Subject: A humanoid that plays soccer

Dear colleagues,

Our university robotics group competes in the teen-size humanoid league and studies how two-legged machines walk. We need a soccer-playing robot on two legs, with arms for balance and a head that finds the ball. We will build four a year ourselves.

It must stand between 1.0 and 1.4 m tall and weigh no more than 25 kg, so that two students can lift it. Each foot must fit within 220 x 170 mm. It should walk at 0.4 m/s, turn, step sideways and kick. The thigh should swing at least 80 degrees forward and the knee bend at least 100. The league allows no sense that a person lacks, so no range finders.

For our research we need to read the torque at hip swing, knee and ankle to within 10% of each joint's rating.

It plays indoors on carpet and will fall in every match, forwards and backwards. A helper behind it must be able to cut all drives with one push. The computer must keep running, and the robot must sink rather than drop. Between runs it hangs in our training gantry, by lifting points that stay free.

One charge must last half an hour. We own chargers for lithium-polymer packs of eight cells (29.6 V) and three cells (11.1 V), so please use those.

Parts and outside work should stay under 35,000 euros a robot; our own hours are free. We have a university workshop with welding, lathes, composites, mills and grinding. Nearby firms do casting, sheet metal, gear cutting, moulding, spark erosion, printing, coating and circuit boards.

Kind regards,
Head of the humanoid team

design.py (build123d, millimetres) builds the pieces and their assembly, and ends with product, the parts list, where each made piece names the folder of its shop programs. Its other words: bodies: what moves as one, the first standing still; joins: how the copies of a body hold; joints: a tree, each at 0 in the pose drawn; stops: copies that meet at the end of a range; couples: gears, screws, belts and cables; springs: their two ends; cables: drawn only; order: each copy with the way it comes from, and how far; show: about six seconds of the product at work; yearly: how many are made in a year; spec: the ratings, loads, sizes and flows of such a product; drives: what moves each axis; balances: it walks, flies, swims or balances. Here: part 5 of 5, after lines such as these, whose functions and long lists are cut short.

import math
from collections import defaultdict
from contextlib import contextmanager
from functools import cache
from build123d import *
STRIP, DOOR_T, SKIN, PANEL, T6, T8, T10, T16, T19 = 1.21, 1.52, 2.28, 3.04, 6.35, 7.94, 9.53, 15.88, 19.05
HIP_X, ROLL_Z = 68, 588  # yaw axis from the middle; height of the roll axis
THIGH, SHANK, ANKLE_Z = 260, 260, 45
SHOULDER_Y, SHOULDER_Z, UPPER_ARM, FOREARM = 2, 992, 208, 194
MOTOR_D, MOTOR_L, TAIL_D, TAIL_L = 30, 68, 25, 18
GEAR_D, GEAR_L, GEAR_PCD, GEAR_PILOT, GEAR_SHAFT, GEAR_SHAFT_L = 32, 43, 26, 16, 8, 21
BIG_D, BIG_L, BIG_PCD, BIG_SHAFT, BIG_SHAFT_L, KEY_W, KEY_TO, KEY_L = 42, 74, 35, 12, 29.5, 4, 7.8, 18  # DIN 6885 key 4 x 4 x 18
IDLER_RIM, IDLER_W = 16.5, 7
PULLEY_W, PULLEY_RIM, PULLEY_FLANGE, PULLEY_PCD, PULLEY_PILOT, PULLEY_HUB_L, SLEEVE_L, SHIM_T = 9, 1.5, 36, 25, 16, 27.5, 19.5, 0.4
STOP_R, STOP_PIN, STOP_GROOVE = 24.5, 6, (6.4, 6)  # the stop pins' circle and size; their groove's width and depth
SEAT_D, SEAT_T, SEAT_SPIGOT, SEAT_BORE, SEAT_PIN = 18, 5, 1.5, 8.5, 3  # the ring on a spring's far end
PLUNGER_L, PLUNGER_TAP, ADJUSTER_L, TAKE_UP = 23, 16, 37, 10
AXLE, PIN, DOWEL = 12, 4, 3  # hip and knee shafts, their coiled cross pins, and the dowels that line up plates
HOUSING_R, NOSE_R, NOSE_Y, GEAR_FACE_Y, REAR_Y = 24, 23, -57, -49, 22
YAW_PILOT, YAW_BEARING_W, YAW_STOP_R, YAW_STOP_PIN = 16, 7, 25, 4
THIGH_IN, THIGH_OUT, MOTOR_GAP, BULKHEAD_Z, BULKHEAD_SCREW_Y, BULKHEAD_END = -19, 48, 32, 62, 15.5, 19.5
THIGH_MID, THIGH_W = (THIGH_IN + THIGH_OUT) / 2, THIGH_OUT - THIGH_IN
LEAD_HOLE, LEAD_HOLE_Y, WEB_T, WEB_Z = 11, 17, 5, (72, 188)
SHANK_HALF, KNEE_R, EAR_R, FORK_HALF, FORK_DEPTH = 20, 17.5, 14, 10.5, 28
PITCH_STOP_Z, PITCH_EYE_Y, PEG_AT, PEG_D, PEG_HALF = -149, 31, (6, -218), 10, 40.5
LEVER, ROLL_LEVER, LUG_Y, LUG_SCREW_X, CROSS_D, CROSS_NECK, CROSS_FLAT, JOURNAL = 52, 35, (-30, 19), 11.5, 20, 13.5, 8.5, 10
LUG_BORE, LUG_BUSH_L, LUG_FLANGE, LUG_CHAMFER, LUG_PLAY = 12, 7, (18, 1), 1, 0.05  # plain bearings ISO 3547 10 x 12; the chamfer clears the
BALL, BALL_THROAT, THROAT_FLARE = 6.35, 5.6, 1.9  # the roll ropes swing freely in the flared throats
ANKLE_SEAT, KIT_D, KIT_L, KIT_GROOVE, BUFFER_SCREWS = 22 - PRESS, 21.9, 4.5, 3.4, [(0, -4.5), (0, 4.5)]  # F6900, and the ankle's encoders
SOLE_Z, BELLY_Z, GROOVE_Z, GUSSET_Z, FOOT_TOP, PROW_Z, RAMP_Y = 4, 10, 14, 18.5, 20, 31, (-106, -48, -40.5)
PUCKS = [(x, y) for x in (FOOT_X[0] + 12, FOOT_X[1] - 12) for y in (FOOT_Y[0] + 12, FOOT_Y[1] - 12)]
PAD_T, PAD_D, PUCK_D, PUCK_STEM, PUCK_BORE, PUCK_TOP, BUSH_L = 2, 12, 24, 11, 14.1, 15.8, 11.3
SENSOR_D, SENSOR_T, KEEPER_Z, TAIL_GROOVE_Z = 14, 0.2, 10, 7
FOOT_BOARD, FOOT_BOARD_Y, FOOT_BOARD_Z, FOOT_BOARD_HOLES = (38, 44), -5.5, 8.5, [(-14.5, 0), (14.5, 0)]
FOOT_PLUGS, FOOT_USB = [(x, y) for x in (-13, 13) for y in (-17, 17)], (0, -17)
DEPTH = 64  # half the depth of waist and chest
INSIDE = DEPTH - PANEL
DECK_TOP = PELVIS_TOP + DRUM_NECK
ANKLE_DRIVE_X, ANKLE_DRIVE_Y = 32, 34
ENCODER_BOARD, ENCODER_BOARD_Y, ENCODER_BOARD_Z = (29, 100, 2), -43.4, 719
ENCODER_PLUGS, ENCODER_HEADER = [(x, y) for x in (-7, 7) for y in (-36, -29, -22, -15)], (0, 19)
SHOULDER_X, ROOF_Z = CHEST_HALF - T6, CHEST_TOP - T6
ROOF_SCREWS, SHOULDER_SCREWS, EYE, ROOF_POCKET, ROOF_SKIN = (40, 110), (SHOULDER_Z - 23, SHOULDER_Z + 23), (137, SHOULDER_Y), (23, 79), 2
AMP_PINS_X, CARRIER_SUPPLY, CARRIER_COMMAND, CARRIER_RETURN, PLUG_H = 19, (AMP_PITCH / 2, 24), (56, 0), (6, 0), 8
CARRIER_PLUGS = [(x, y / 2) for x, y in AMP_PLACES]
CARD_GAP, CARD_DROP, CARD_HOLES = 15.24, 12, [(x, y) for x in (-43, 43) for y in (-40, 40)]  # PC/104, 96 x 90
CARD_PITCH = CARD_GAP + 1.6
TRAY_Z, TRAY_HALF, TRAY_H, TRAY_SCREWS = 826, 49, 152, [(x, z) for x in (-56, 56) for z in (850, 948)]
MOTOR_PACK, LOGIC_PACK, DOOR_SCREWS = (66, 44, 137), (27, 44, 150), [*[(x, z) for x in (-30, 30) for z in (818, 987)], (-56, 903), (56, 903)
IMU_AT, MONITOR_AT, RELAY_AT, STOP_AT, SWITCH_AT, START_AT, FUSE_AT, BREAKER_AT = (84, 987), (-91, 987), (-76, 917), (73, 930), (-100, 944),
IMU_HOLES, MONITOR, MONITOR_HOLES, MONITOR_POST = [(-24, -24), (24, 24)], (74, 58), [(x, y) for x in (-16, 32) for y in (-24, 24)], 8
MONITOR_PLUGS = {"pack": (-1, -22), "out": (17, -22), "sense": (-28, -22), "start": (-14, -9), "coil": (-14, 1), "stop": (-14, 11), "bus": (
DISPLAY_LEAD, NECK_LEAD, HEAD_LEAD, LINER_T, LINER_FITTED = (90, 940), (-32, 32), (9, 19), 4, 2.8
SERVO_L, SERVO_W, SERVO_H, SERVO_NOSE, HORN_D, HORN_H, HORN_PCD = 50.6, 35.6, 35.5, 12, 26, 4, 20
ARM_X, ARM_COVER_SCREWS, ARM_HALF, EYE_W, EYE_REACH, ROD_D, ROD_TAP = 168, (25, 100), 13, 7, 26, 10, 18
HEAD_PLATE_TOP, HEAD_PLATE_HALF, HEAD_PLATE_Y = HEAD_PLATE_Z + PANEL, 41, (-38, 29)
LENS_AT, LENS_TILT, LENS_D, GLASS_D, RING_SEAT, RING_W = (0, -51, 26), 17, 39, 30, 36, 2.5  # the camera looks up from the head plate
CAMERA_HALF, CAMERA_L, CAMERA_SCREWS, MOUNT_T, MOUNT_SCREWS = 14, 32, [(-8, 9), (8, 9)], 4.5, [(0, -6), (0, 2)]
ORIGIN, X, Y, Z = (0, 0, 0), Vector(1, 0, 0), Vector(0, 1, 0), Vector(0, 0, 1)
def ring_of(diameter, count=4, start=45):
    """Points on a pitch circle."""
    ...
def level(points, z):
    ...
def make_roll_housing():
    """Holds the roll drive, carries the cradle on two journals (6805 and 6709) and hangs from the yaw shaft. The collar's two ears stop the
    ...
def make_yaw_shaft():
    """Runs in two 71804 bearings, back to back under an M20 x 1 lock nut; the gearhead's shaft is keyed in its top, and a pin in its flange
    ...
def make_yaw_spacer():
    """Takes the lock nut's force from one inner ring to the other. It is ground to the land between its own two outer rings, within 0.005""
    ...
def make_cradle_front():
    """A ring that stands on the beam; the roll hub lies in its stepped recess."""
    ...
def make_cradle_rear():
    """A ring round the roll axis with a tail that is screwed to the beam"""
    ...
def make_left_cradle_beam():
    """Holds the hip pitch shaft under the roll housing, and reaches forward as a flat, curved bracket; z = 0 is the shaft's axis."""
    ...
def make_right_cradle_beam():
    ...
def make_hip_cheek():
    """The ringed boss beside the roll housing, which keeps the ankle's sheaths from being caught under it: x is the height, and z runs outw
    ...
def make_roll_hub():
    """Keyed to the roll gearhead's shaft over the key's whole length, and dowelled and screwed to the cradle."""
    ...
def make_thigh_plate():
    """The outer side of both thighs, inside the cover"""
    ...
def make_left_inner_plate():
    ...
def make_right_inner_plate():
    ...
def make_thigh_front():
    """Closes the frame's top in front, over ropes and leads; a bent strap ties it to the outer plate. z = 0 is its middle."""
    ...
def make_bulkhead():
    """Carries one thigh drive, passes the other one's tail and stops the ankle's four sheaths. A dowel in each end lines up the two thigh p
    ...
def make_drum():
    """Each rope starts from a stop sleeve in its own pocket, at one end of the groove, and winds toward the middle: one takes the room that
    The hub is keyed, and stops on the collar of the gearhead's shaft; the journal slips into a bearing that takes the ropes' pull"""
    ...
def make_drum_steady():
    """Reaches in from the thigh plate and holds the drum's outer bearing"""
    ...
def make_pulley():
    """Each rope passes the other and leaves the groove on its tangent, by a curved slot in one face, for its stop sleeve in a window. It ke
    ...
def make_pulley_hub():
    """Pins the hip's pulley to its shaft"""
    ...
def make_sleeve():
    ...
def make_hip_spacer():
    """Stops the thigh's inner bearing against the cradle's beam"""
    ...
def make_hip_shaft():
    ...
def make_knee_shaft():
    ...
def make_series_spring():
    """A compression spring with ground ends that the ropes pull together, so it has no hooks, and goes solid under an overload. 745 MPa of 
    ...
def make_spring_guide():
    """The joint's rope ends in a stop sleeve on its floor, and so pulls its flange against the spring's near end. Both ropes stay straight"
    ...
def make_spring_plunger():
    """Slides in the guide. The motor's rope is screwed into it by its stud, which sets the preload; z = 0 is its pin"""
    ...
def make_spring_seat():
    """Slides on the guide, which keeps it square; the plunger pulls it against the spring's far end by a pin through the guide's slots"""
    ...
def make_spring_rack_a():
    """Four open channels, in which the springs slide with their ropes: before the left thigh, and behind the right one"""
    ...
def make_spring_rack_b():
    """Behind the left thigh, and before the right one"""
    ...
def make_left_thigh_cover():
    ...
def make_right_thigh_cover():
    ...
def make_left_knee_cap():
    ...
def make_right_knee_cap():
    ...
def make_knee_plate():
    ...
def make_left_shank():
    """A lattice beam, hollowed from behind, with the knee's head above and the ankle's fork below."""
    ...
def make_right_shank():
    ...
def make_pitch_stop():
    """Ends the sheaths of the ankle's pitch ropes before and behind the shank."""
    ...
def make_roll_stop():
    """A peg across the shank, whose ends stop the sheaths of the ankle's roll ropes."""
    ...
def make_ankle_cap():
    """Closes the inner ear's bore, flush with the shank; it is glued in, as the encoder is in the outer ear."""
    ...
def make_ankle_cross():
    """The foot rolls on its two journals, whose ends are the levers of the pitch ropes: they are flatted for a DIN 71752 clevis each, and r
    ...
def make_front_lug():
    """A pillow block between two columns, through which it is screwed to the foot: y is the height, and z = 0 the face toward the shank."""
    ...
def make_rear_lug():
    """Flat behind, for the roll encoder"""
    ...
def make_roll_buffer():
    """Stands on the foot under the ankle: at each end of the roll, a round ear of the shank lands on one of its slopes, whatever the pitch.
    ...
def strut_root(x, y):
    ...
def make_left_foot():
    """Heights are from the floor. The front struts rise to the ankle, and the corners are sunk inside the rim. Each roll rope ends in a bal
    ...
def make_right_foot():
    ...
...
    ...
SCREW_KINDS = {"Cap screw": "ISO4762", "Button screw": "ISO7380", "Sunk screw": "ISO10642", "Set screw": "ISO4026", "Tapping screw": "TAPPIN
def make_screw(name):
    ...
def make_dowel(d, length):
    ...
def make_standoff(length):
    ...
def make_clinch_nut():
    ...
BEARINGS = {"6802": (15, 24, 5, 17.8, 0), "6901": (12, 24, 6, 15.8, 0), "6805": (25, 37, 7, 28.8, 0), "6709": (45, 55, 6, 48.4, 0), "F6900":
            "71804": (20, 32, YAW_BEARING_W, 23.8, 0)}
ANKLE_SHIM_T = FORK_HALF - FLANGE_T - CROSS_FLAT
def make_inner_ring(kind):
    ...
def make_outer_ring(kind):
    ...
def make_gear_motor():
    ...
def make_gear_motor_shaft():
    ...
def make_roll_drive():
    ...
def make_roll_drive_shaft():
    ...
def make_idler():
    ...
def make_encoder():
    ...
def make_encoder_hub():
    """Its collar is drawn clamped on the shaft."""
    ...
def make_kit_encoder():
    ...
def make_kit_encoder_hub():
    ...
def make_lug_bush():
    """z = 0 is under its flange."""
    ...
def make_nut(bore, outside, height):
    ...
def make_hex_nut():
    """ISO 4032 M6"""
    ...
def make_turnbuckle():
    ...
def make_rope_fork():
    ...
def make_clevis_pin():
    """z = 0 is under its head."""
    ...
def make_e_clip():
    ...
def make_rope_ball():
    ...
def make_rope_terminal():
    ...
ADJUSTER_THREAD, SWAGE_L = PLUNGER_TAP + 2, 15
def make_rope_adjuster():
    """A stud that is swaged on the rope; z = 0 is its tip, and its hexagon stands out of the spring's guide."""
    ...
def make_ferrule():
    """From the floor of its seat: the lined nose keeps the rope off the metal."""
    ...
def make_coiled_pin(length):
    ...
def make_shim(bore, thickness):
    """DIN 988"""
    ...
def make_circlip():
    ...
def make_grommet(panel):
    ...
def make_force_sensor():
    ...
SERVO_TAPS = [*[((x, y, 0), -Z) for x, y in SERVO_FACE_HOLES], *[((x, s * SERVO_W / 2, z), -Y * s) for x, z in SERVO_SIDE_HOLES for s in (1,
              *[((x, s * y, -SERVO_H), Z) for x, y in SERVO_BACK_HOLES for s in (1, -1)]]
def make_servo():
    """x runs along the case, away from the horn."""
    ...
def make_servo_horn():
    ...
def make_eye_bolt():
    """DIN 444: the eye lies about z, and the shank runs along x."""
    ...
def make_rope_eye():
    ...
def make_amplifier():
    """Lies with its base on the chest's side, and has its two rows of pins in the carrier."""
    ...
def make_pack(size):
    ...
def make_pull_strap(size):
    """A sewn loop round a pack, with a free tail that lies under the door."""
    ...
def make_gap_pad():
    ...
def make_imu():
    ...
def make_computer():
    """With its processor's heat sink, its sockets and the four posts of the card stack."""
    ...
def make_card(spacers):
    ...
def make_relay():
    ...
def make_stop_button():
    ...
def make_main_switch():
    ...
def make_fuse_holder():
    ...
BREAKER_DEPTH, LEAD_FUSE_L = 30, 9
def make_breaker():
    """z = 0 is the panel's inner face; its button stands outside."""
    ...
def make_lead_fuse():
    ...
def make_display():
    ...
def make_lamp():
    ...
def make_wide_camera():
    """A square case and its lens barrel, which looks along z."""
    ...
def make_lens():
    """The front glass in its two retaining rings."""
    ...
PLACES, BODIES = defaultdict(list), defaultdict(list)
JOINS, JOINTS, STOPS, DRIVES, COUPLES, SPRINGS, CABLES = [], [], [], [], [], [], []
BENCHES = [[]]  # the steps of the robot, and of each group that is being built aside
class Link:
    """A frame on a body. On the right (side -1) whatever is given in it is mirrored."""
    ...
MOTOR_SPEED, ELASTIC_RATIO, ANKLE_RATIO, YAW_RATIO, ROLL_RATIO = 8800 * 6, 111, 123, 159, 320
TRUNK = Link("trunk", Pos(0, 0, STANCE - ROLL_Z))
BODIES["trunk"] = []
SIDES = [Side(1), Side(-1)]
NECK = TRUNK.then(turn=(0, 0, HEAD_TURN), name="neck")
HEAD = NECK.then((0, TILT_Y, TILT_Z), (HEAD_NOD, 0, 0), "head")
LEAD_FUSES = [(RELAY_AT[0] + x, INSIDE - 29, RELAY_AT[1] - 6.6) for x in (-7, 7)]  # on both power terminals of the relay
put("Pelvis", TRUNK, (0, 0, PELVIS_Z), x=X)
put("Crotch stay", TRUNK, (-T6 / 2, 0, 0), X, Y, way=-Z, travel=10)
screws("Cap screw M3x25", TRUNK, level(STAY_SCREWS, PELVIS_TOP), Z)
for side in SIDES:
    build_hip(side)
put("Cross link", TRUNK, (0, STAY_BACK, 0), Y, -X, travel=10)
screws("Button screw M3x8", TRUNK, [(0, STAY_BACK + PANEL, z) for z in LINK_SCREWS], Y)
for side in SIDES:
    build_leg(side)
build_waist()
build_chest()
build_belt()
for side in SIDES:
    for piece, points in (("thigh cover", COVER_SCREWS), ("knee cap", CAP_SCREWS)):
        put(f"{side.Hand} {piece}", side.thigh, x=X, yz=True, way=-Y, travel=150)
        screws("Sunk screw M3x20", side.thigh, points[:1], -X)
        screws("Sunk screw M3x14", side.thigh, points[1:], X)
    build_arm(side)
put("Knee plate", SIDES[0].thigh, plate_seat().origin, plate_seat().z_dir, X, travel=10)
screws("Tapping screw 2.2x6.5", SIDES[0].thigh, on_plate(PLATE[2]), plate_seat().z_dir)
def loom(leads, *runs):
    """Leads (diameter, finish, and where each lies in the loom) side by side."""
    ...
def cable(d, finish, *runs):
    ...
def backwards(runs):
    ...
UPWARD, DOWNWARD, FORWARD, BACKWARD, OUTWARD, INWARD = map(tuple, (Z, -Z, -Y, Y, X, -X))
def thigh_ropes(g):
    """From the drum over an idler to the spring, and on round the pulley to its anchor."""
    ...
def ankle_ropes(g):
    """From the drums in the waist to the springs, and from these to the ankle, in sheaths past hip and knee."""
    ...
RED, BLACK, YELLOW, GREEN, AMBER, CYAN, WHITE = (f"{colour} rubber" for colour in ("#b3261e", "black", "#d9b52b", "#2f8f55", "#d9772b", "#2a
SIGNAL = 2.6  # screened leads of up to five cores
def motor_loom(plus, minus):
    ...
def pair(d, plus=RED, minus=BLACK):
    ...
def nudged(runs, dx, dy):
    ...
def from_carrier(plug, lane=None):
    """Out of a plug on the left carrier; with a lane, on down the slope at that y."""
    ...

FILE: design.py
def leg_leads(g):
    """The leads slide in their grommets, and those that pass the hip have 60 mm to spare in the waist; these loops aren't drawn"""
    trunk, thigh, tail = g.trunk, g.thigh, DECK_TOP + GEAR_L + MOTOR_L + TAIL_L - 3
    low_front, low_rear, mid_front, mid_rear, high_front, high_rear = CARRIER_PLUGS
    thigh_tail = GEAR_L + MOTOR_L + TAIL_L - 3 + BULKHEAD_Z
    top, bottom = T8 - BULKHEAD_Z, BULKHEAD_Z - THIGH - T8
    loom(motor_loom(CYAN, RED), (trunk, *from_carrier(low_front, -22), (36, -30, 826), (ANKLE_DRIVE_X, -ANKLE_DRIVE_Y, tail, *DOWNWARD)))
    loom(motor_loom(WHITE, CYAN), (trunk, *from_carrier(low_rear, 10), (40, 13, 824), (33, 27, 817), (ANKLE_DRIVE_X, ANKLE_DRIVE_Y, tail, *DOWNWARD)))
    loom(motor_loom(AMBER, WHITE), (trunk, *from_carrier(mid_rear, 2), (52, 0, 816), (62, 0, 811), (HIP_X, 0, tail + 1, 0.5, 0, -1)))
    loom(motor_loom(RED, AMBER), (trunk, *from_carrier(high_rear, 7), (52, 14, 808), (66, 22, 778), (70, 24, 730), (70, 28, 690), (70, 34, 656), (68, 52, 622)),
         (g.yoke, (0, 92, 21), (0, 120, 19), (0, 126, 6), (0, GEAR_FACE_Y + BIG_L + MOTOR_L + TAIL_L - 3, 0, *FORWARD)))
    beside_yaw_motor = [(trunk, (52, -17, 808), (67, -24, 778), (70, -24, 730), (64, -24, 696), (46, -13, 686), (28, -5, 681))]
    front_of_hip = [(trunk, (24, -5, 660), (25, -5, 626)), (g.cradle, (-34, -16, 0), (-33, -44, -17), (-32, -66, -31), (-14, -81, -37), (10, -79, -42), (20, -62, -50)),
                    (thigh, (-34, -40, -44), (-33, -34, -68), (-23, -34, -78), (-7, -43, -72), (3, -46, -52), (13, -26, -37))]
    behind_hip = [(trunk, (14, 5, 690), (16, 5, 660), (19, 5, 626)), (g.cradle, (-34, 8, -20), (-20, 10, -52), (12, 14, -57)), (thigh, (-23, 30, -24), (6, 25, -36), (THIGH_MID, LEAD_HOLE_Y, top, *DOWNWARD), (THIGH_MID, LEAD_HOLE_Y, bottom, *DOWNWARD))]
    down_thigh = [(thigh, (THIGH_MID, -LEAD_HOLE_Y, top, *DOWNWARD), (THIGH_MID, -LEAD_HOLE_Y, bottom, *DOWNWARD))]
    loom(motor_loom(GREEN, YELLOW), (trunk, *from_carrier(mid_front, -15)), *nudged(beside_yaw_motor, -3, -4), *nudged(front_of_hip, 2, -2.5), *nudged(down_thigh, -1.8, 0),
         (thigh, (8, -13, bottom - 16), (0, -3, bottom - 15), (THIGH_MID - MOTOR_GAP / 2, 0, -thigh_tail, *UPWARD)))
    loom(motor_loom(RED, YELLOW), (trunk, *from_carrier(high_front, -8)), *nudged(beside_yaw_motor, 2, 1), *nudged(front_of_hip, 2, 2.5),
         (thigh, (25, -10, -40), (THIGH_MID + MOTOR_GAP / 2, 0, thigh_tail - THIGH, *DOWNWARD)))
    plugs = [[(x, ENCODER_BOARD_Y + 5, ENCODER_BOARD_Z + y, *BACKWARD), (x + 1, -16 + y / 4, ENCODER_BOARD_Z + y - 1)] for x, y in ENCODER_PLUGS if x > 0]
    cable(SIGNAL, BLACK, (trunk, *plugs[0], (15, -9, 678)), *nudged(front_of_hip, -3, -2)[:2], (thigh, *nudged(front_of_hip, -2, -2)[2][1:-1], (-6, -32, -18), (THIGH_IN + 4, -14, 0, *BACKWARD)))
    cable(SIGNAL, AMBER, (trunk, *plugs[1], (16, -4, 682)), *nudged(front_of_hip, -3, 2), *nudged(down_thigh, 2.8, 0), (thigh, (22, -21, -228), (40, -17, -242), (THIGH_OUT - 4, -7, 12 - THIGH, 0, 1, -2)))
    down_shank = [(thigh, (THIGH_MID - 2, 21, -240)), (g.shank, (9, 22, -10), (6, 14, -52), (3, 5, -78), (2, 6, -124), (2, 15.5, PITCH_STOP_Z), (1, 8, -172), (0, 10, -195), (0, 17, PEG_AT[1]))]
    cable(SIGNAL, BLACK, (trunk, *plugs[2]), *nudged(behind_hip + down_shank, 2.8, 0), (g.shank, (13, 19, -244), (SHANK_HALF - 2, 18, 3 - SHANK), (SHANK_HALF - 2, KIT_D / 2, -SHANK, *FORWARD)))
    cable(SIGNAL, BLACK, (trunk, *plugs[3]), *behind_hip, *down_shank, (g.foot, (0, 25, 70), (0, LUG_Y[1] + T8 + KIT_L / 2, ANKLE_Z + KIT_D / 2, *DOWNWARD)))
    under = FOOT_BOARD_Z - 3.6
    cable(SIGNAL, BLACK, (trunk, (63, -41, 940, *BACKWARD), (60, -26, 925), (52, -28, 880), (22, -42, 850), (9, -12, 812), (9, 5, 760)), *nudged(behind_hip + down_shank, -2.8, 0),
          (g.foot, (-10, 33, 60), (-11, 37, 22), (-4, 32, 6), (0, FOOT_BOARD_Y - FOOT_USB[1] + 3, under, *FORWARD)))
    for (x, y), plug in zip(PUCKS, FOOT_PLUGS):
        inward, end = Vector(-math.copysign(1, x), -math.copysign(1, y), 0).normalized(), Vector(plug[0], FOOT_BOARD_Y + plug[1], under)
        edge = Vector(x, y, TAIL_GROOVE_Z - 0.8) + inward * 14
        cable(1, AMBER, (g.foot, (*(Vector(x, y, PUCK_TOP - 0.4) + inward * 6), *inward), (*(Vector(x, y, PUCK_TOP - 3) + inward * 7.9), *DOWNWARD), (*(Vector(x, y, TAIL_GROOVE_Z + 1) + inward * 7.9), *DOWNWARD), (*edge, *inward), (*strut_root(x, y), BELLY_Z - 1), (*(end + Y * math.copysign(3, y)), 0, -y, 0)))
    cable(4, BLACK, (trunk, (44, -32, 935, *OUTWARD), (75, -24, 950), *backwards([(trunk, *from_carrier(CARRIER_COMMAND))])[0][1:]))
    cable(4, BLACK, (trunk, (44, -32, 922, *OUTWARD), (62, -24, 916), (72, -6, 900), *backwards([(trunk, *from_carrier(CARRIER_RETURN))])[0][1:]))


def chest_leads():
    plug = {name: (MONITOR_AT[0] + x, DEPTH - MONITOR_POST - PLUG_H, MONITOR_AT[1] + y) for name, (x, y) in MONITOR_PLUGS.items()}
    out = {name: [(x, y, z, *FORWARD), (x, y - 10, z)] for name, (x, y, z) in plug.items()}
    (logic_x, logic_z), (motor_x, motor_z), studs = FUSE_AT, BREAKER_AT, INSIDE - BREAKER_DEPTH - 6
    relay = [(RELAY_AT[0] + x, INSIDE - 33, RELAY_AT[1] + z) for x in (-7, 7) for z in (-7, 7)]
    motor_top, logic_top = TRAY_Z + MOTOR_PACK[2], TRAY_Z + LOGIC_PACK[2]
    feeds = [backwards([(g.trunk, *from_carrier((CARRIER_SUPPLY[0], (CARRIER_SUPPLY[1] + y) * g.trunk.side)))])[0] for y in (-3.6, 3.6) for g in SIDES]
    cable(5, RED, (TRUNK, (-38, 48, motor_top, *UPWARD), (-39, 42, 985), (-49, 24, 988), (-57, 12, 960), (-58, 8, 900), (-62, 8, motor_z - 7), (motor_x, studs, motor_z - 9, *BACKWARD)))
    cable(5, RED, (TRUNK, (motor_x, studs, motor_z + 9, *FORWARD), (-68.5, 15, 899.5), (*relay[2], *BACKWARD)))
    cable(4.2, RED, (TRUNK, (*relay[0], *FORWARD), (-76, 12, 912), (-78, -16, 919)), feeds[1])
    cable(4.2, RED, (TRUNK, (*relay[0], *FORWARD), (-70, 2, 900), (-40, -20, 858), (0, -44, 842), (42, -20, 866), (68, 10, 908)), feeds[0])
    cable(4.2, BLACK, (TRUNK, (-31, 48, motor_top, *UPWARD), (-33, 38, 987), (-46, 17, 989), (-60, 5, 955), (-76, -24, 924)), feeds[3])
    cable(4.2, BLACK, (TRUNK, (-24, 48, motor_top, *UPWARD), (-26, 36, 987), (-28, 13, 987), (-10, 10.5, 950), (50, 10, 925), (76, 20, 920)), feeds[2])
    for k, (x, y, z) in enumerate(LEAD_FUSES):
        cable(1.6, RED, (TRUNK, (x, y, z + LEAD_FUSE_L, 0, -1, 0.3), (x - 4, 19, 925), (-112 + 2 * k, 20, 958), (plug["sense"][0] + 2 * k - 1, *plug["sense"][1:], *BACKWARD)))
    cable(2.4, RED, (TRUNK, (38, 50, logic_top, *UPWARD), (41, 42, 990), (50, 22, 990), (62, 14, 950), (66, 16, 900), (logic_x, DEPTH - 34, logic_z, *BACKWARD)))
    cable(2.4, RED, (TRUNK, (logic_x, DEPTH - 28, logic_z + 5, 0, -1, 1), (62, 20, 912), (44, 13, 930), (-50, 12, 940), (-86, 17, 944), (SWITCH_AT[0] + 3, DEPTH - 30, SWITCH_AT[1], *BACKWARD)))
    cable(2.4, RED, (TRUNK, (SWITCH_AT[0] - 3, DEPTH - 30, SWITCH_AT[1], *FORWARD), (-100, 22, 955), (plug["pack"][0] - 2.5, *plug["pack"][1:], *BACKWARD)))
    cable(2.4, BLACK, (TRUNK, (31, 50, logic_top, *UPWARD), (32, 40, 990), (32, 16, 987), (14, 13, 964), (-52, 13, 952), (-80, 26, 962), (plug["pack"][0] + 2.5, *plug["pack"][1:], *BACKWARD)))
    loom(pair(2.4), (TRUNK, *out["out"], (-62, 16, 960), (-46, 11, 948), (-39.5, 5.5, 940, *FORWARD)))
    for z, colour, terminal in ((-1, RED, relay[1]), (1, BLACK, relay[3])):
        cable(1.4, colour, (TRUNK, *[(x, y, at + z, *way) for x, y, at, *way in out["coil"]], (-96, 20, 960), (terminal[0] - 3, 18, 932), (*terminal, *BACKWARD)))
    loom(pair(1.4, YELLOW, YELLOW), (TRUNK, *out["stop"], (-80, 16, 985), (-48, 9, 974), (50, 9, 960), (68, 18, 936), (STOP_AT[0], DEPTH - 30, STOP_AT[1], *BACKWARD)))
    loom(pair(1.4, GREEN, GREEN), (TRUNK, *out["start"], (-82, 14, 978), (-48, 10, 968), (52, 10, 966), (92, 14, 950), (START_AT[0], DEPTH - 30, START_AT[1], *BACKWARD)))
    cable(SIGNAL, CYAN, (TRUNK, *out["bus"], (-62, 0, 992), (-63, -41, 982, *FORWARD)))
    cable(SIGNAL, RED, (TRUNK, *out[0], (-92, 14, 1004), (-96, -6, 996), (SERVO_H - SHOULDER_X, SHOULDER_Y - 14, SHOULDER_Z, *INWARD)))
    cable(SIGNAL, RED, (TRUNK, *out[1], (-60, 2, 1006), (-24, -22, 1000), (40, -22, 998), (SHOULDER_X - SERVO_H, SHOULDER_Y - 14, SHOULDER_Z, *OUTWARD)))
    cable(SIGNAL, GREEN, (TRUNK, *out[2], (-56, 24, 1004), (-SERVO_W / 2, 22, ROOF_Z - 17, *OUTWARD)))
    cable(SIGNAL, BLACK, (TRUNK, (63, -41, 982, *BACKWARD), (74, 0, 985), (IMU_AT[0], INSIDE - 22, IMU_AT[1], *BACKWARD)))
    cable(SIGNAL, BLACK, (TRUNK, (63, -41, 955, *BACKWARD), (72, -31, 952), (87, -39, 944), (DISPLAY_LEAD[0], -DEPTH, DISPLAY_LEAD[1], *FORWARD), (87, -84, 944), (*DISPLAY.from_local_coords((0, -28, -DISPLAY_T)), *DISPLAY.z_dir)))
    cable(5, BLACK, (TRUNK, (0, -17, 889, *DOWNWARD), (4, -48, 858), (0, -44, 812), (0, -18, 775), (0, -21, 748), (0, ENCODER_BOARD_Y + PLUG_H, ENCODER_BOARD_Z + ENCODER_HEADER[1], *FORWARD)))
    up_neck = [(TRUNK, (*NECK_LEAD, ROOF_Z, *UPWARD), (-29, 30, 1046)), (NECK, (-16, 4, 1066), (-13, -12, 1086))]
    cable(SIGNAL, BLACK, (TRUNK, *out[3], (-52, 32, 1004)), *nudged(up_neck, -2.5, 0), (HEAD, (-2, 36, -24), (-5, 48, -9), (-14, 49, 1), (-20, SERVO_L - SERVO_NOSE, 4, *FORWARD)))
    cable(4, BLACK, (TRUNK, (-24, -44, 990, *BACKWARD), (-27, -10, 996), (-28, 18, 1003)), *nudged(up_neck, 2, 0),
          (HEAD, (4, 24, -22), (*HEAD_LEAD, HEAD_PLATE_TOP, *UPWARD), (4, -2, 40, -0.3, -1, 0), (*CAMERA.from_local_coords((0, CAMERA_HALF, 4.5)), *-CAMERA.y_dir)))


def head_leads():
    for s, (lamps, way) in LAMPS.items():
        for k, lamp in enumerate(lamps):
            start, back = CAMERA.from_local_coords((9 - 3 * k, CAMERA_HALF, 3)), lamp - way * 3.5
            loom(pair(1, WHITE if s > 0 else GREEN), (Link(HEAD.name, HEAD.frame, s), (*start, *CAMERA.y_dir), (11, -4, 37 - 2 * k), (18, 6, 35.5 - 2.5 * k, *OUTWARD), (32, -6, back.Z / 2 + 19), (*back, *way)))


chest_leads()
head_leads()
for side in SIDES:
    leg_leads(side)
    thigh_ropes(side)
    ankle_ropes(side)

# ---------------------------------------------------------------- product

GREY, ORANGE, STEEL = "#8a8b8d anodised aluminium", "#e8872b paint", "steel"
MADE = {
    ("aluminium 7075-T6", GREY): ["Roll housing", "Cradle front", "Cradle rear", "Left cradle beam", "Right cradle beam", "Left shank", "Right shank", "Left foot", "Right foot", "Front lug", "Rear lug", "Pitch stop", "Roll buffer",
                                  "Drum", "Pulley", "Pulley hub", "Spring seat", "Spring guide"],
    ("aluminium 7075-T6", "#9c9187 anodised aluminium"): ["Roll stop"],
    ("aluminium 6061-T6", GREY): ["Pelvis", "Drive deck", "Sheath block", "Waist bar", "Waist brace", "Crotch stay", "Thigh plate", "Bulkhead", "Drum steady", "Sleeve", "Hip spacer", "Chest front", "Chest back", "Chest top", "Shoulder plate",
                                  "Battery door", "Arm hub", "Upper arm", "Knob", "Neck post", "Puck", "Left inner plate", "Right inner plate", "Hip cheek", "Ankle cap"],
    ("aluminium 6061-T6", "#5a5b5d anodised aluminium"): ["Cross link"],
    ("aluminium 6061-T6", "aluminium"): ["Forearm", "Head plate", "Lens ring", "Knee plate"],
    ("aluminium 5052-H32", GREY): ["Waist panel", "Chest side", "Thigh front"],
    ("aluminium 5052-H32", "#3a3a3c anodised aluminium"): ["Motor strap"],
    ("alloy steel 42CrMo4", STEEL): ["Yaw shaft", "Yaw spacer", "Roll hub", "Hip shaft", "Knee shaft", "Ankle cross", "Spring plunger"],
    ("spring steel", STEEL): ["Series spring"],
    ("PTFE", "white plastic"): ["Puck bush"],
    ("rubber NBR", "grey rubber"): ["Sole pad"],
    ("foam", "black foam"): ["Door liner"],
    ("PA12", ORANGE): ["Belt", "Belt back", "Groin guard", "Jaw", *[f"{hand} {piece}" for hand in ("Left", "Right") for piece in ("thigh cover", "chest cover", "arm cover", "head shell")]],
    ("PA12", "#b4b4b8 paint"): ["Left knee cap", "Right knee cap", "Breastbone"],
    ("PA12", "black plastic"): ["Battery tray", "Camera mount", "Spring rack A", "Spring rack B"],
    ("FR4", "black plastic"): ["Foot board", "Encoder board", "Amplifier carrier", "Battery monitor"],
}
PIECES = {name: {"folder": name.lower().replace(" ", "_"), "material": material, "finish": finish} for (material, finish), names in MADE.items() for name in names}


def thread(d, start, way, length, male=False, pitch=None):
    return {"male": male, "d": d, "pitch": pitch or {2.5: 0.45, 3: 0.5, 4: 0.7, 5: 0.8, 6: 1}[d], "from": list(start), "to": list(Vector(start) + way * length)}


def buy(piece, name, grams, finish="steel", material="steel", threads=()):
    PIECES[piece] = {"bought": name, "grams": grams, "finish": finish, "material": material, **({"threads": list(threads)} if threads else {})}


for piece in PLACES:
    kind, _, size = piece.rpartition(" ")
    if standard := {**SCREW_KINDS, "Dowel": "ISO2338", "Standoff": "STANDOFF"}.get(kind):
        PIECES[piece] = {"bought": f"{standard} {size}"}
for piece in ("Cap screw M3x10", "Cap screw M4x35"):
    PIECES[piece]["finish"] = "blackened steel"
PIECES["Hex nut"], PIECES["Clinch nut"] = {"bought": "ISO4032 M6"}, {"bought": "CLINCH M3"}
for ring, share in (("outer", 0.65), ("inner", 0.35)):
    for kind in ("6802", "6901", "6805"):
        PIECES[f"Bearing {kind} {ring}"] = {"bought": f"BEARING {kind}"}
    for kind, words, grams in (("6709", "ball bearing {} ZZ", 26), ("F6900", "ball bearing {} ZZ", 11), ("71804", "angular contact ball bearing {} AC, 25 degrees", 18)):
        buy(f"Bearing {kind} {ring}", (words + ", {} x {} x {}").format(kind, *BEARINGS[kind][:3]), round(share * grams, 1))
for piece, ratio, d, pcd, size, grams in (("Elastic drive", ELASTIC_RATIO, GEAR_D, GEAR_PCD, 3, 475), ("Ankle drive", ANKLE_RATIO, GEAR_D, GEAR_PCD, 3, 475), ("Yaw drive", YAW_RATIO, GEAR_D, GEAR_PCD, 3, 460),
                                          ("Roll drive", ROLL_RATIO, BIG_D, BIG_PCD, 4, 780)):
    name = f"gear motor 24 V 60 W with {'reinforced ' * (ratio < YAW_RATIO)}{d} mm planetary gearbox {ratio}:1, keyed shaft and encoder of 2000 counts"
    buy(piece, name, grams, "black paint", threads=[thread(size, p, -Z, 9) for p in level(ring_of(pcd), 0)])
    buy(piece + " shaft", name, 18 if d == GEAR_D else 40)
for piece, name, grams, finish in (("Joint encoder", f"hollow-shaft encoder with clamp collar, 5 V, 30000 counts and index, bore {AXLE}", (20, 6), "dark grey paint"),
                                   ("Ankle encoder", f"magnetic kit encoder {KIT_D:.0f} x {KIT_L} with clamp hub, for adhesive mounting, 5 V, 32768 counts and index, bore {JOURNAL}", (3, 2), GREY)):
    buy(piece, name, grams[0], finish, "aluminium")
    buy(piece + " hub", name, grams[1])
buy("Lug bush", f"flanged plain bearing ISO 3547 {JOURNAL} x {LUG_BORE} x {LUG_BUSH_L}, PTFE on steel", 2.5)
SERVO = "bus servo 12 V, gearbox 193:1, 2 Nm"
buy("Servo", SERVO, 64, "black plastic", "PA6-GF30", [thread(2.5, at, way, 6.5) for at, way in SERVO_TAPS])
buy("Servo horn", SERVO, 8, threads=[thread(2.5, p, -Z, HORN_H - 0.2) for p in level(HORN_SCREWS, HORN_H)])
buy("Idler", f"rope pulley on ball bearing, {2 * IDLER_RIM:g} x {IDLER_W}, bore 6", 20)
buy("Turnbuckle", "rigging screw M4 with swage for 2 mm rope and clevis DIN 71752 G 4 x 8, 25 mm of take-up", 24)
buy("Rope fork", "clevis DIN 71752 G 4 x 8 on a swage stud M4 for 2 mm rope", 7)
buy("Clevis pin", "clevis pin 4 x 8 with head and groove, for DIN 71752 G 4 x 8", 1.2)
buy("Rope ball", f"swaged ball {BALL} for 2 mm rope", 0.9)
buy("Rope terminal", "swaged stop sleeve 5 x 5 for 2 mm rope", 0.6)
buy("Rope adjuster", f"swage stud M4 x {ADJUSTER_L} with locking patch, for 2 mm rope", 3.5, threads=[thread(4, ORIGIN, Z, ADJUSTER_THREAD, True)])
for kind, d, length, grams in (("Hard dowel", SEAT_PIN, 16, 0.9), ("Hard dowel", STOP_PIN, 14, 3.1), ("Dowel", YAW_STOP_PIN, 16, 1.6), ("Dowel", YAW_STOP_PIN, 20, 2)):
    buy(f"{kind} {d}x{length}", f"hardened dowel pin ISO 8734 {d} m6 x {length}", grams)
PIECES["E-clip"] = {"bought": "DIN6799 3.2", "flexible": True}
buy("Ferrule", "end cap with PTFE-lined nose for 5 mm Bowden housing", 0.5, "aluminium", "aluminium")
for length in (20, 30):
    buy(f"Coiled pin 4x{length}", f"coiled spring pin ISO 8748 4 x {length}", length / 14, material="spring steel")
buy("Shim", "shim ring DIN 988 12 x 18, picked from 0.1 to 0.8 thick to leave 0.1 of side play", 0.4)
buy("Ankle shim", "shim ring DIN 988 10 x 16, picked from 0.3 to 0.7 thick to leave no side play", 0.5)
buy("Circlip", "circlip DIN 471 12 x 1", 0.5, "blackened steel", "spring steel")
PIECES["Circlip"]["flexible"] = True
for piece, panel in (("Long grommet", T8), ("Grommet", PANEL), ("Short grommet", ROOF_SKIN)):
    buy(piece, f"rubber grommet for a hole of {LEAD_HOLE} in a panel of {panel:.0f}", 0.5, "black rubber", "rubber")
buy("Lock nut", "slotted lock nut M20 x 1", 14, threads=[thread(20, ORIGIN, Z, 6, pitch=1)])
buy("Eye bolt", "eye bolt DIN 444 M6 x 40", 13, threads=[thread(6, (40, 0, EYE_W / 2), -X, 22, True)])
buy("Rope eye", "ring bolt M5", 8, threads=[thread(5, ORIGIN, -Z, T6, True)])
buy("Force sensor", "film force sensor, 9.5 mm active area, 440 N", 0.1, "clear", "PET")
buy("Amplifier", "digital PWM amplifier module 12 to 48 V, 3.5 A, 7 A peak", 50, "black paint", "aluminium")
buy("Gap pad", "thermal gap pad 40 x 48 x 1, 3 W/mK, one side adhesive", 5, "grey rubber", "silicone")
buy("Computer", "EPIC computer board 1 GHz, 512 MB, 4 GB flash, Ethernet, WLAN, 5 V 10 W, with a fused 5 V outlet", 300, "#141a16 plastic", "FR4",
    [thread(3, (x, y - CARD_DROP, CARD_PITCH), -Z, 12) for x, y in CARD_HOLES])
buy("FPGA card", "PC/104 FPGA input and output card 5 V", 90, "#141a16 plastic", "FR4")
buy("Supply card", "PC/104 supply card 6 to 40 V in, 5 V 10 A out", 130, "#141a16 plastic", "FR4")
buy("Inertial unit", "inertial measurement unit 5 V, USB", 50, "orange plastic", "ABS")
buy("Motor pack", "lithium-polymer battery pack 8S 29.6 V 3.3 Ah 25C with protection and thermistor", 780, "black plastic", "PVC")
buy("Logic pack", "lithium-polymer battery pack 3S 11.1 V 6 Ah with protection and thermistor", 400, "black plastic", "PVC")
for piece in PACKS:
    buy(piece + " strap", "battery pull strap, polyester webbing 20 x 0.4", 2, "red plastic", "fabric")
buy("Motor breaker", "push-to-reset thermal circuit breaker 60 A 50 V DC, threaded neck M12", 35, "black plastic", "PA6-GF30", [thread(12, ORIGIN, Z, 10, True, 1)])
buy("Lead fuse", "axial fuse 2 A slow, 63 V, sleeved", 0.4, "black plastic", "PA6-GF30")
buy("Start button", "momentary push switch 16 mm, 2 A 24 V DC", 16, threads=[thread(16, ORIGIN, -Z, 14, True, 1)])
buy("Relay", "power relay 70 A 36 V DC, coil 12 V", 38, "black plastic", "PA6-GF30")
buy("Stop button", "latching emergency stop switch 16 mm, 3 A", 22, "red plastic", "PC", [thread(16, ORIGIN, -Z, 14, True, 1)])
buy("Main switch", "latching push switch 16 mm, 10 A 24 V DC", 16, threads=[thread(16, ORIGIN, -Z, 14, True, 1)])
buy("Fuse holder", "panel fuse holder with fuse 10 A, 58 V", 12, "black plastic", "PA6-GF30", [thread(12, ORIGIN, -Z, 12, True, 1)])
for d in (12, 16):
    buy(f"Panel nut M{d}", f"slotted ring nut M{d} x 1", 3, threads=[thread(d, ORIGIN, Z, 4, pitch=1)])
buy("Display", "LCD status display 5 V, serial", 9, "dark grey plastic", "PC")
buy("Green lamp", "panel LED 5 mm green with resistor, 5 V", 0.5, "green plastic", "PC")
buy("White lamp", "panel LED 5 mm white with resistor, 5 V", 0.5, "white plastic", "PC")
buy("Wide-angle camera", "network camera module with wide-angle objective and three switched lamp outputs, Ethernet, 5 V 1 W", 75, "black paint", "aluminium", [thread(2.5, p, Z, 7) for p in level(CAMERA_SCREWS, 0)])
buy("Lens", f"front lens {GLASS_D} mm", 5, "#1d3a36 plastic", "glass")


def pose(**joints):
    return {name.replace("_", " "): value for name, value in joints.items()}


def crouch(hand, depth, lift=0):
    """Bends one leg with its sole level."""
    return {f"{hand} hip pitch": depth + lift, f"{hand} knee": 2 * depth, f"{hand} ankle pitch": depth - lift}


def sway(angle):
    return pose(left_hip_roll=angle, right_hip_roll=-angle, left_ankle_roll=angle, right_ankle_roll=-angle)


SHOW = [
    {"move": pose(neck_pan=75, neck_tilt=-32), "seconds": 0.8},
    {"move": {**pose(neck_pan=-20, neck_tilt=20), **sway(6)}, "seconds": 0.8},
    {"move": {**crouch("left", 20, 8), **pose(left_hip_yaw=-11, right_shoulder=35, left_shoulder=-30)}, "seconds": 0.7},
    {"move": {**crouch("left", 0), **sway(-6), **pose(right_shoulder=0, left_shoulder=0)}, "seconds": 0.7},
    {"move": pose(right_hip_pitch=-10, right_knee=55, right_ankle_pitch=10, right_hip_yaw=-12, left_shoulder=-25, right_shoulder=30), "seconds": 0.8},
    {"move": pose(right_hip_pitch=42, right_knee=-15, right_ankle_pitch=-22, left_shoulder=65, right_shoulder=-35, neck_tilt=-20, neck_pan=15), "seconds": 0.5},
    {"move": {**crouch("right", 18, 6), **pose(left_shoulder=120, right_shoulder=120)}, "seconds": 0.8},
    {"move": {**crouch("right", 0), **sway(0), **pose(left_hip_yaw=0, right_hip_yaw=0, left_shoulder=0, right_shoulder=0, neck_pan=0, neck_tilt=0)}, "seconds": 0.9},
]

if __name__ == "__main__":
    assembly = Compound(children=[
        *[at * make_pelvis() for at in PLACES["Pelvis"]],  # Pelvis
        *[at * make_crotch_stay() for at in PLACES["Crotch stay"]],  # Crotch stay
        *[at * make_cross_link() for at in PLACES["Cross link"]],  # Cross link
        *[at * make_cradle_front() for at in PLACES["Cradle front"]],  # Cradle front
        *[at * make_cradle_rear() for at in PLACES["Cradle rear"]],  # Cradle rear
        *[at * make_roll_housing() for at in PLACES["Roll housing"]],  # Roll housing
        *[at * make_yaw_shaft() for at in PLACES["Yaw shaft"]],  # Yaw shaft
        *[at * make_left_cradle_beam() for at in PLACES["Left cradle beam"]],  # Left cradle beam
        *[at * make_right_cradle_beam() for at in PLACES["Right cradle beam"]],  # Right cradle beam
        *[at * make_hip_cheek() for at in PLACES["Hip cheek"]],  # Hip cheek
        *[at * make_roll_hub() for at in PLACES["Roll hub"]],  # Roll hub
        *[at * make_drum_steady() for at in PLACES["Drum steady"]],  # Drum steady
        *[at * make_bulkhead() for at in PLACES["Bulkhead"]],  # Bulkhead
        *[at * make_drum() for at in PLACES["Drum"]],  # Drum
        *[at * make_thigh_plate() for at in PLACES["Thigh plate"]],  # Thigh plate
        *[at * make_left_inner_plate() for at in PLACES["Left inner plate"]],  # Left inner plate
        *[at * make_right_inner_plate() for at in PLACES["Right inner plate"]],  # Right inner plate
        *[at * make_thigh_front() for at in PLACES["Thigh front"]],  # Thigh front
        *[at * make_spring_rack_a() for at in PLACES["Spring rack A"]],  # Spring rack A
        *[at * make_spring_rack_b() for at in PLACES["Spring rack B"]],  # Spring rack B
        *[at * make_front_lug() for at in PLACES["Front lug"]],  # Front lug
        *[at * make_rear_lug() for at in PLACES["Rear lug"]],  # Rear lug
        *[at * make_ankle_cap() for at in PLACES["Ankle cap"]],  # Ankle cap
        *[at * make_left_foot() for at in PLACES["Left foot"]],  # Left foot
        *[at * make_puck() for at in PLACES["Puck"]],  # Puck
        *[at * make_sole_pad() for at in PLACES["Sole pad"]],  # Sole pad
        *[at * make_foot_board() for at in PLACES["Foot board"]],  # Foot board
        *[at * make_left_shank() for at in PLACES["Left shank"]],  # Left shank

        *[at * make_ankle_cross() for at in PLACES["Ankle cross"]],  # Ankle cross
        *[at * make_pitch_stop() for at in PLACES["Pitch stop"]],  # Pitch stop
        *[at * make_roll_stop() for at in PLACES["Roll stop"]],  # Roll stop
        *[at * make_pulley() for at in PLACES["Pulley"]],  # Pulley
        *[at * make_pulley_hub() for at in PLACES["Pulley hub"]],  # Pulley hub
        *[at * make_sleeve() for at in PLACES["Sleeve"]],  # Sleeve
        *[at * make_hip_shaft() for at in PLACES["Hip shaft"]],  # Hip shaft
        *[at * make_knee_shaft() for at in PLACES["Knee shaft"]],  # Knee shaft
        *[at * make_series_spring() for at in PLACES["Series spring"]],  # Series spring
        *[at * make_spring_seat() for at in PLACES["Spring seat"]],  # Spring seat
        *[at * make_spring_guide() for at in PLACES["Spring guide"]],  # Spring guide
        *[at * make_spring_plunger() for at in PLACES["Spring plunger"]],  # Spring plunger
        *[at * make_puck_bush() for at in PLACES["Puck bush"]],  # Puck bush
        *[at * make_yaw_spacer() for at in PLACES["Yaw spacer"]],  # Yaw spacer
        *[at * make_hip_spacer() for at in PLACES["Hip spacer"]],  # Hip spacer
        *[at * make_roll_buffer() for at in PLACES["Roll buffer"]],  # Roll buffer
        *[at * make_waist_brace() for at in PLACES["Waist brace"]],  # Waist brace
        *[at * make_right_foot() for at in PLACES["Right foot"]],  # Right foot
        *[at * make_right_shank() for at in PLACES["Right shank"]],  # Right shank
        *[at * make_drive_deck() for at in PLACES["Drive deck"]],  # Drive deck
        *[at * make_sheath_block() for at in PLACES["Sheath block"]],  # Sheath block
        *[at * make_waist_bar() for at in PLACES["Waist bar"]],  # Waist bar
        *[at * make_encoder_board() for at in PLACES["Encoder board"]],  # Encoder board
        *[at * make_waist_panel() for at in PLACES["Waist panel"]],  # Waist panel
        *[at * make_motor_strap() for at in PLACES["Motor strap"]],  # Motor strap
        *[at * make_chest_front() for at in PLACES["Chest front"]],  # Chest front
        *[at * make_amplifier_carrier() for at in PLACES["Amplifier carrier"]],  # Amplifier carrier
        *[at * make_chest_side() for at in PLACES["Chest side"]],  # Chest side
        *[at * make_shoulder_plate() for at in PLACES["Shoulder plate"]],  # Shoulder plate
        *[at * make_chest_top() for at in PLACES["Chest top"]],  # Chest top
        *[at * make_breastbone() for at in PLACES["Breastbone"]],  # Breastbone
        *[at * make_head_plate() for at in PLACES["Head plate"]],  # Head plate
        *[at * make_camera_mount() for at in PLACES["Camera mount"]],  # Camera mount
        *[at * make_lens_ring() for at in PLACES["Lens ring"]],  # Lens ring
        *[at * make_left_head_shell() for at in PLACES["Left head shell"]],  # Left head shell
        *[at * make_right_head_shell() for at in PLACES["Right head shell"]],  # Right head shell
        *[at * make_neck_post() for at in PLACES["Neck post"]],  # Neck post
        *[at * make_jaw() for at in PLACES["Jaw"]],  # Jaw
        *[at * make_left_chest_cover() for at in PLACES["Left chest cover"]],  # Left chest cover
        *[at * make_right_chest_cover() for at in PLACES["Right chest cover"]],  # Right chest cover
        *[at * make_chest_back() for at in PLACES["Chest back"]],  # Chest back
        *[at * make_battery_monitor() for at in PLACES["Battery monitor"]],  # Battery monitor
        *[at * make_battery_tray() for at in PLACES["Battery tray"]],  # Battery tray
        *[at * make_battery_door() for at in PLACES["Battery door"]],  # Battery door
        *[at * make_door_liner() for at in PLACES["Door liner"]],  # Door liner
        *[at * make_belt() for at in PLACES["Belt"]],  # Belt
        *[at * make_groin_guard() for at in PLACES["Groin guard"]],  # Groin guard
        *[at * make_belt_back() for at in PLACES["Belt back"]],  # Belt back
        *[at * make_left_thigh_cover() for at in PLACES["Left thigh cover"]],  # Left thigh cover
        *[at * make_left_knee_cap() for at in PLACES["Left knee cap"]],  # Left knee cap
        *[at * make_knee_plate() for at in PLACES["Knee plate"]],  # Knee plate
        *[at * make_forearm() for at in PLACES["Forearm"]],  # Forearm
        *[at * make_knob() for at in PLACES["Knob"]],  # Knob
        *[at * make_upper_arm() for at in PLACES["Upper arm"]],  # Upper arm
        *[at * make_arm_hub() for at in PLACES["Arm hub"]],  # Arm hub
        *[at * make_left_arm_cover() for at in PLACES["Left arm cover"]],  # Left arm cover
        *[at * make_right_thigh_cover() for at in PLACES["Right thigh cover"]],  # Right thigh cover
        *[at * make_right_knee_cap() for at in PLACES["Right knee cap"]],  # Right knee cap
        *[at * make_right_arm_cover() for at in PLACES["Right arm cover"]],  # Right arm cover
        *[at * make_outer_ring("6709") for at in PLACES["Bearing 6709 outer"]],  # Bearing 6709 outer
        *[at * make_inner_ring("6709") for at in PLACES["Bearing 6709 inner"]],  # Bearing 6709 inner
        *[at * make_roll_drive() for at in PLACES["Roll drive"]],  # Roll drive
        *[at * make_roll_drive_shaft() for at in PLACES["Roll drive shaft"]],  # Roll drive shaft
        *[at * make_outer_ring("71804") for at in PLACES["Bearing 71804 outer"]],  # Bearing 71804 outer
        *[at * make_inner_ring("71804") for at in PLACES["Bearing 71804 inner"]],  # Bearing 71804 inner
        *[at * make_nut(20, 28, 6) for at in PLACES["Lock nut"]],  # Lock nut
        *[at * make_grommet(T8) for at in PLACES["Long grommet"]],  # Long grommet
        *[at * make_gear_motor() for at in PLACES["Elastic drive"]],  # Elastic drive
        *[at * make_gear_motor_shaft() for at in PLACES["Elastic drive shaft"]],  # Elastic drive shaft
        *[at * make_encoder() for at in PLACES["Joint encoder"]],  # Joint encoder
        *[at * make_encoder_hub() for at in PLACES["Joint encoder hub"]],  # Joint encoder hub
        *[at * make_idler() for at in PLACES["Idler"]],  # Idler
        *[at * make_kit_encoder() for at in PLACES["Ankle encoder"]],  # Ankle encoder
        *[at * make_kit_encoder_hub() for at in PLACES["Ankle encoder hub"]],  # Ankle encoder hub
        *[at * make_force_sensor() for at in PLACES["Force sensor"]],  # Force sensor
        *[at * make_outer_ring("F6900") for at in PLACES["Bearing F6900 outer"]],  # Bearing F6900 outer
        *[at * make_inner_ring("F6900") for at in PLACES["Bearing F6900 inner"]],  # Bearing F6900 inner
        *[at * make_turnbuckle() for at in PLACES["Turnbuckle"]],  # Turnbuckle
        *[at * make_rope_fork() for at in PLACES["Rope fork"]],  # Rope fork
        *[at * make_rope_ball() for at in PLACES["Rope ball"]],  # Rope ball
        *[at * make_lug_bush() for at in PLACES["Lug bush"]],  # Lug bush
        *[at * make_ferrule() for at in PLACES["Ferrule"]],  # Ferrule
        *[at * make_clevis_pin() for at in PLACES["Clevis pin"]],  # Clevis pin
        *[at * make_e_clip() for at in PLACES["E-clip"]],  # E-clip
        *[at * make_shim(AXLE, SHIM_T) for at in PLACES["Shim"]],  # Shim
        *[at * make_shim(JOURNAL, ANKLE_SHIM_T) for at in PLACES["Ankle shim"]],  # Ankle shim
        *[at * make_circlip() for at in PLACES["Circlip"]],  # Circlip
        *[at * make_gap_pad() for at in PLACES["Gap pad"]],  # Gap pad
        *[at * make_lead_fuse() for at in PLACES["Lead fuse"]],  # Lead fuse
        *[at * make_rope_terminal() for at in PLACES["Rope terminal"]],  # Rope terminal
        *[at * make_rope_adjuster() for at in PLACES["Rope adjuster"]],  # Rope adjuster
        *[at * make_gear_motor() for at in PLACES["Ankle drive"]],  # Ankle drive
        *[at * make_gear_motor_shaft() for at in PLACES["Ankle drive shaft"]],  # Ankle drive shaft
        *[at * make_gear_motor() for at in PLACES["Yaw drive"]],  # Yaw drive
        *[at * make_gear_motor_shaft() for at in PLACES["Yaw drive shaft"]],  # Yaw drive shaft
        *[at * make_grommet(PANEL) for at in PLACES["Grommet"]],  # Grommet
        *[at * make_amplifier() for at in PLACES["Amplifier"]],  # Amplifier
        *[at * make_servo() for at in PLACES["Servo"]],  # Servo
        *[at * make_servo_horn() for at in PLACES["Servo horn"]],  # Servo horn
        *[at * make_grommet(ROOF_SKIN) for at in PLACES["Short grommet"]],  # Short grommet
        *[at * make_rope_eye() for at in PLACES["Rope eye"]],  # Rope eye
        *[at * make_wide_camera() for at in PLACES["Wide-angle camera"]],  # Wide-angle camera
        *[at * make_lens() for at in PLACES["Lens"]],  # Lens
        *[at * make_lamp() for at in PLACES["White lamp"]],  # White lamp
        *[at * make_lamp() for at in PLACES["Green lamp"]],  # Green lamp
        *[at * make_display() for at in PLACES["Display"]],  # Display
        *[at * make_computer() for at in PLACES["Computer"]],  # Computer
        *[at * make_card(True) for at in PLACES["FPGA card"]],  # FPGA card
        *[at * make_card(False) for at in PLACES["Supply card"]],  # Supply card
        *[at * make_imu() for at in PLACES["Inertial unit"]],  # Inertial unit
        *[at * make_relay() for at in PLACES["Relay"]],  # Relay
        *[at * make_stop_button() for at in PLACES["Stop button"]],  # Stop button
        *[at * make_nut(16, 22, 4) for at in PLACES["Panel nut M16"]],  # Panel nut M16
        *[at * make_main_switch() for at in PLACES["Main switch"]],  # Main switch
        *[at * make_main_switch() for at in PLACES["Start button"]],  # Start button
        *[at * make_breaker() for at in PLACES["Motor breaker"]],  # Motor breaker
        *[at * make_fuse_holder() for at in PLACES["Fuse holder"]],  # Fuse holder
        *[at * make_nut(12, 18, 4) for at in PLACES["Panel nut M12"]],  # Panel nut M12
        *[at * make_pack(MOTOR_PACK) for at in PLACES["Motor pack"]],  # Motor pack
        *[at * make_pack(LOGIC_PACK) for at in PLACES["Logic pack"]],  # Logic pack
        *[at * make_pull_strap(MOTOR_PACK) for at in PLACES["Motor pack strap"]],  # Motor pack strap
        *[at * make_pull_strap(LOGIC_PACK) for at in PLACES["Logic pack strap"]],  # Logic pack strap
        *[at * make_eye_bolt() for at in PLACES["Eye bolt"]],  # Eye bolt
        *[at * make_inner_ring("6802") for at in PLACES["Bearing 6802 inner"]],  # Bearing 6802 inner
        *[at * make_outer_ring("6802") for at in PLACES["Bearing 6802 outer"]],  # Bearing 6802 outer
        *[at * make_inner_ring("6805") for at in PLACES["Bearing 6805 inner"]],  # Bearing 6805 inner
        *[at * make_outer_ring("6805") for at in PLACES["Bearing 6805 outer"]],  # Bearing 6805 outer
        *[at * make_inner_ring("6901") for at in PLACES["Bearing 6901 inner"]],  # Bearing 6901 inner
        *[at * make_outer_ring("6901") for at in PLACES["Bearing 6901 outer"]],  # Bearing 6901 outer
        *[at * make_screw("Button screw M3x5") for at in PLACES["Button screw M3x5"]],  # Button screw M3x5
        *[at * make_screw("Button screw M3x8") for at in PLACES["Button screw M3x8"]],  # Button screw M3x8
        *[at * make_screw("Button screw M4x10") for at in PLACES["Button screw M4x10"]],  # Button screw M4x10
        *[at * make_screw("Button screw M4x14") for at in PLACES["Button screw M4x14"]],  # Button screw M4x14
        *[at * make_screw("Button screw M4x20") for at in PLACES["Button screw M4x20"]],  # Button screw M4x20
        *[at * make_screw("Button screw M6x16") for at in PLACES["Button screw M6x16"]],  # Button screw M6x16
        *[at * make_screw("Button screw M6x25") for at in PLACES["Button screw M6x25"]],  # Button screw M6x25
        *[at * make_screw("Cap screw M2.5x10") for at in PLACES["Cap screw M2.5x10"]],  # Cap screw M2.5x10
        *[at * make_screw("Cap screw M2.5x30") for at in PLACES["Cap screw M2.5x30"]],  # Cap screw M2.5x30
        *[at * make_screw("Cap screw M2.5x6") for at in PLACES["Cap screw M2.5x6"]],  # Cap screw M2.5x6
        *[at * make_screw("Cap screw M2.5x8") for at in PLACES["Cap screw M2.5x8"]],  # Cap screw M2.5x8
        *[at * make_screw("Cap screw M3x10") for at in PLACES["Cap screw M3x10"]],  # Cap screw M3x10
        *[at * make_screw("Cap screw M3x12") for at in PLACES["Cap screw M3x12"]],  # Cap screw M3x12
        *[at * make_screw("Cap screw M3x20") for at in PLACES["Cap screw M3x20"]],  # Cap screw M3x20
        *[at * make_screw("Cap screw M3x25") for at in PLACES["Cap screw M3x25"]],  # Cap screw M3x25
        *[at * make_screw("Cap screw M3x40") for at in PLACES["Cap screw M3x40"]],  # Cap screw M3x40
        *[at * make_screw("Cap screw M3x6") for at in PLACES["Cap screw M3x6"]],  # Cap screw M3x6
        *[at * make_screw("Cap screw M3x8") for at in PLACES["Cap screw M3x8"]],  # Cap screw M3x8
        *[at * make_screw("Cap screw M4x10") for at in PLACES["Cap screw M4x10"]],  # Cap screw M4x10
        *[at * make_screw("Cap screw M4x12") for at in PLACES["Cap screw M4x12"]],  # Cap screw M4x12
        *[at * make_screw("Cap screw M4x14") for at in PLACES["Cap screw M4x14"]],  # Cap screw M4x14
        *[at * make_screw("Cap screw M4x16") for at in PLACES["Cap screw M4x16"]],  # Cap screw M4x16
        *[at * make_screw("Cap screw M4x20") for at in PLACES["Cap screw M4x20"]],  # Cap screw M4x20
        *[at * make_screw("Cap screw M4x35") for at in PLACES["Cap screw M4x35"]],  # Cap screw M4x35
        *[at * make_screw("Cap screw M4x40") for at in PLACES["Cap screw M4x40"]],  # Cap screw M4x40
        *[at * make_screw("Cap screw M4x8") for at in PLACES["Cap screw M4x8"]],  # Cap screw M4x8
        *[at * make_screw("Cap screw M5x16") for at in PLACES["Cap screw M5x16"]],  # Cap screw M5x16
        *[at * make_clinch_nut() for at in PLACES["Clinch nut"]],  # Clinch nut
        *[at * make_dowel(3, 10) for at in PLACES["Dowel 3x10"]],  # Dowel 3x10
        *[at * make_dowel(3, 16) for at in PLACES["Hard dowel 3x16"]],  # Hard dowel 3x16
        *[at * make_dowel(3, 36) for at in PLACES["Dowel 3x36"]],  # Dowel 3x36
        *[at * make_dowel(3, 8) for at in PLACES["Dowel 3x8"]],  # Dowel 3x8
        *[at * make_dowel(4, 16) for at in PLACES["Dowel 4x16"]],  # Dowel 4x16
        *[at * make_dowel(4, 20) for at in PLACES["Dowel 4x20"]],  # Dowel 4x20
        *[at * make_dowel(6, 14) for at in PLACES["Hard dowel 6x14"]],  # Hard dowel 6x14
        *[at * make_dowel(10, 35) for at in PLACES["Dowel 10x35"]],  # Dowel 10x35
        *[at * make_coiled_pin(20) for at in PLACES["Coiled pin 4x20"]],  # Coiled pin 4x20
        *[at * make_coiled_pin(30) for at in PLACES["Coiled pin 4x30"]],  # Coiled pin 4x30
        *[at * make_hex_nut() for at in PLACES["Hex nut"]],  # Hex nut
        *[at * make_screw("Set screw M4x8") for at in PLACES["Set screw M4x8"]],  # Set screw M4x8
        *[at * make_screw("Set screw M4x4") for at in PLACES["Set screw M4x4"]],  # Set screw M4x4
        *[at * make_standoff(10) for at in PLACES["Standoff M3x10"]],  # Standoff M3x10
        *[at * make_standoff(18) for at in PLACES["Standoff M3x18"]],  # Standoff M3x18
        *[at * make_standoff(8) for at in PLACES["Standoff M3x8"]],  # Standoff M3x8
        *[at * make_screw("Sunk screw M2.5x8") for at in PLACES["Sunk screw M2.5x8"]],  # Sunk screw M2.5x8
        *[at * make_screw("Sunk screw M3x14") for at in PLACES["Sunk screw M3x14"]],  # Sunk screw M3x14
        *[at * make_screw("Sunk screw M3x20") for at in PLACES["Sunk screw M3x20"]],  # Sunk screw M3x20
        *[at * make_screw("Sunk screw M3x8") for at in PLACES["Sunk screw M3x8"]],  # Sunk screw M3x8
        *[at * make_screw("Tapping screw 2.2x6.5") for at in PLACES["Tapping screw 2.2x6.5"]],  # Tapping screw 2.2x6.5
        *[at * make_screw("Tapping screw 2.9x13") for at in PLACES["Tapping screw 2.9x13"]],  # Tapping screw 2.9x13
        *[at * make_screw("Tapping screw 2.9x9.5") for at in PLACES["Tapping screw 2.9x9.5"]],  # Tapping screw 2.9x9.5
    ])

product = {
    "name": "Soccer humanoid",
    "yearly": 4,
    "pieces": PIECES,
    "bodies": dict(BODIES),
    # Screws in metal get medium thread locker. The drums and the hip and knee shafts slip into their bearings, with a weak retaining compound against fretting; the lock nut clamps the yaw bearings' inner rings, and the others are pressed on
    "joins": JOINS,
    # The elbows can be set by hand at their clamps; they are drawn as fixed
    "joints": JOINTS,
    "stops": STOPS,
    "drives": DRIVES,
    "couples": COUPLES,
    "springs": SPRINGS,
    # Motor rail: 8S pack, 29.6 V, 6 mm2 through a 60 A breaker to a 70 A relay, 4 mm2 to each of two carriers. Their twelve amplifiers each feed one leg motor by two 0.75 mm2 wires; a third lead serves its encoder.
    # The amplifiers' limits keep the gearheads to their peaks: 4.8 A on the eight elastic drives, 4.3 A on roll and 2.6 A on yaw, so 26 A a carrier and 52 A in all (36 A at rated torque).
    # Logic rail: 3S pack, 11.1 V, 8 A, 10 A fuse, main switch, battery monitor; it feeds the supply card and, while the monitor is armed, the relay's coil and the four servos (1.2 A each) by their three-core bus leads.
    # 5 V rail: supply card, 10 A, through the stack. One FPGA card commands each carrier by one ribbon, and by a second feeds (0.3 A, fused) and counts its six motor encoders; the other counts the eight joint encoders through the encoder board.
    # All encoders thus count on while the motor rail is off. They are homed once, when the logic is switched on: the elastic joints on their index, and hip yaw and roll gently against their stops.
    # Motor angle less joint angle gives each spring's compression, and so the torque. At the ankles this torque is blurred by 30% of the rating, from friction in the sheaths, so on the ground it is taken from the foot's four force sensors.
    # The computer's ports feed and read the inertial unit, the display and both foot boards. One lead of four pairs takes Ethernet and 5 V (0.3 A) up the neck to the camera, whose outputs switch the head's three lamps.
    # The stop button drops the monitor's latch, which cuts all sixteen drives and leaves the computer on; only the start button arms it again, and the computer is told of both over the servo bus.
    # The monitor taps both sides of the relay through 2 A fuses at its terminals: it charges the carriers before it closes the relay, and finds a welded contact.
    # A flat motor pack drops the relay, and a flat logic pack cuts everything. Without the motor rail, relays on the carriers short the motors of hips and knees, and the robot sinks slowly. There are no holding brakes and no fans.
    # Each pack's leads part at a plug behind the door; these plugs, and those on the other leads, aren't drawn
    "cables": CABLES,
    # Ropes are threaded and tensioned, and leads laid, before the covers go on
    "order": BENCHES[0],
    "show": SHOW,
    "balances": True,
    "spec": {"grams": 19000, "size": [None, None, 1240], "volts": 29.6, "run_hours": 0.5},
}
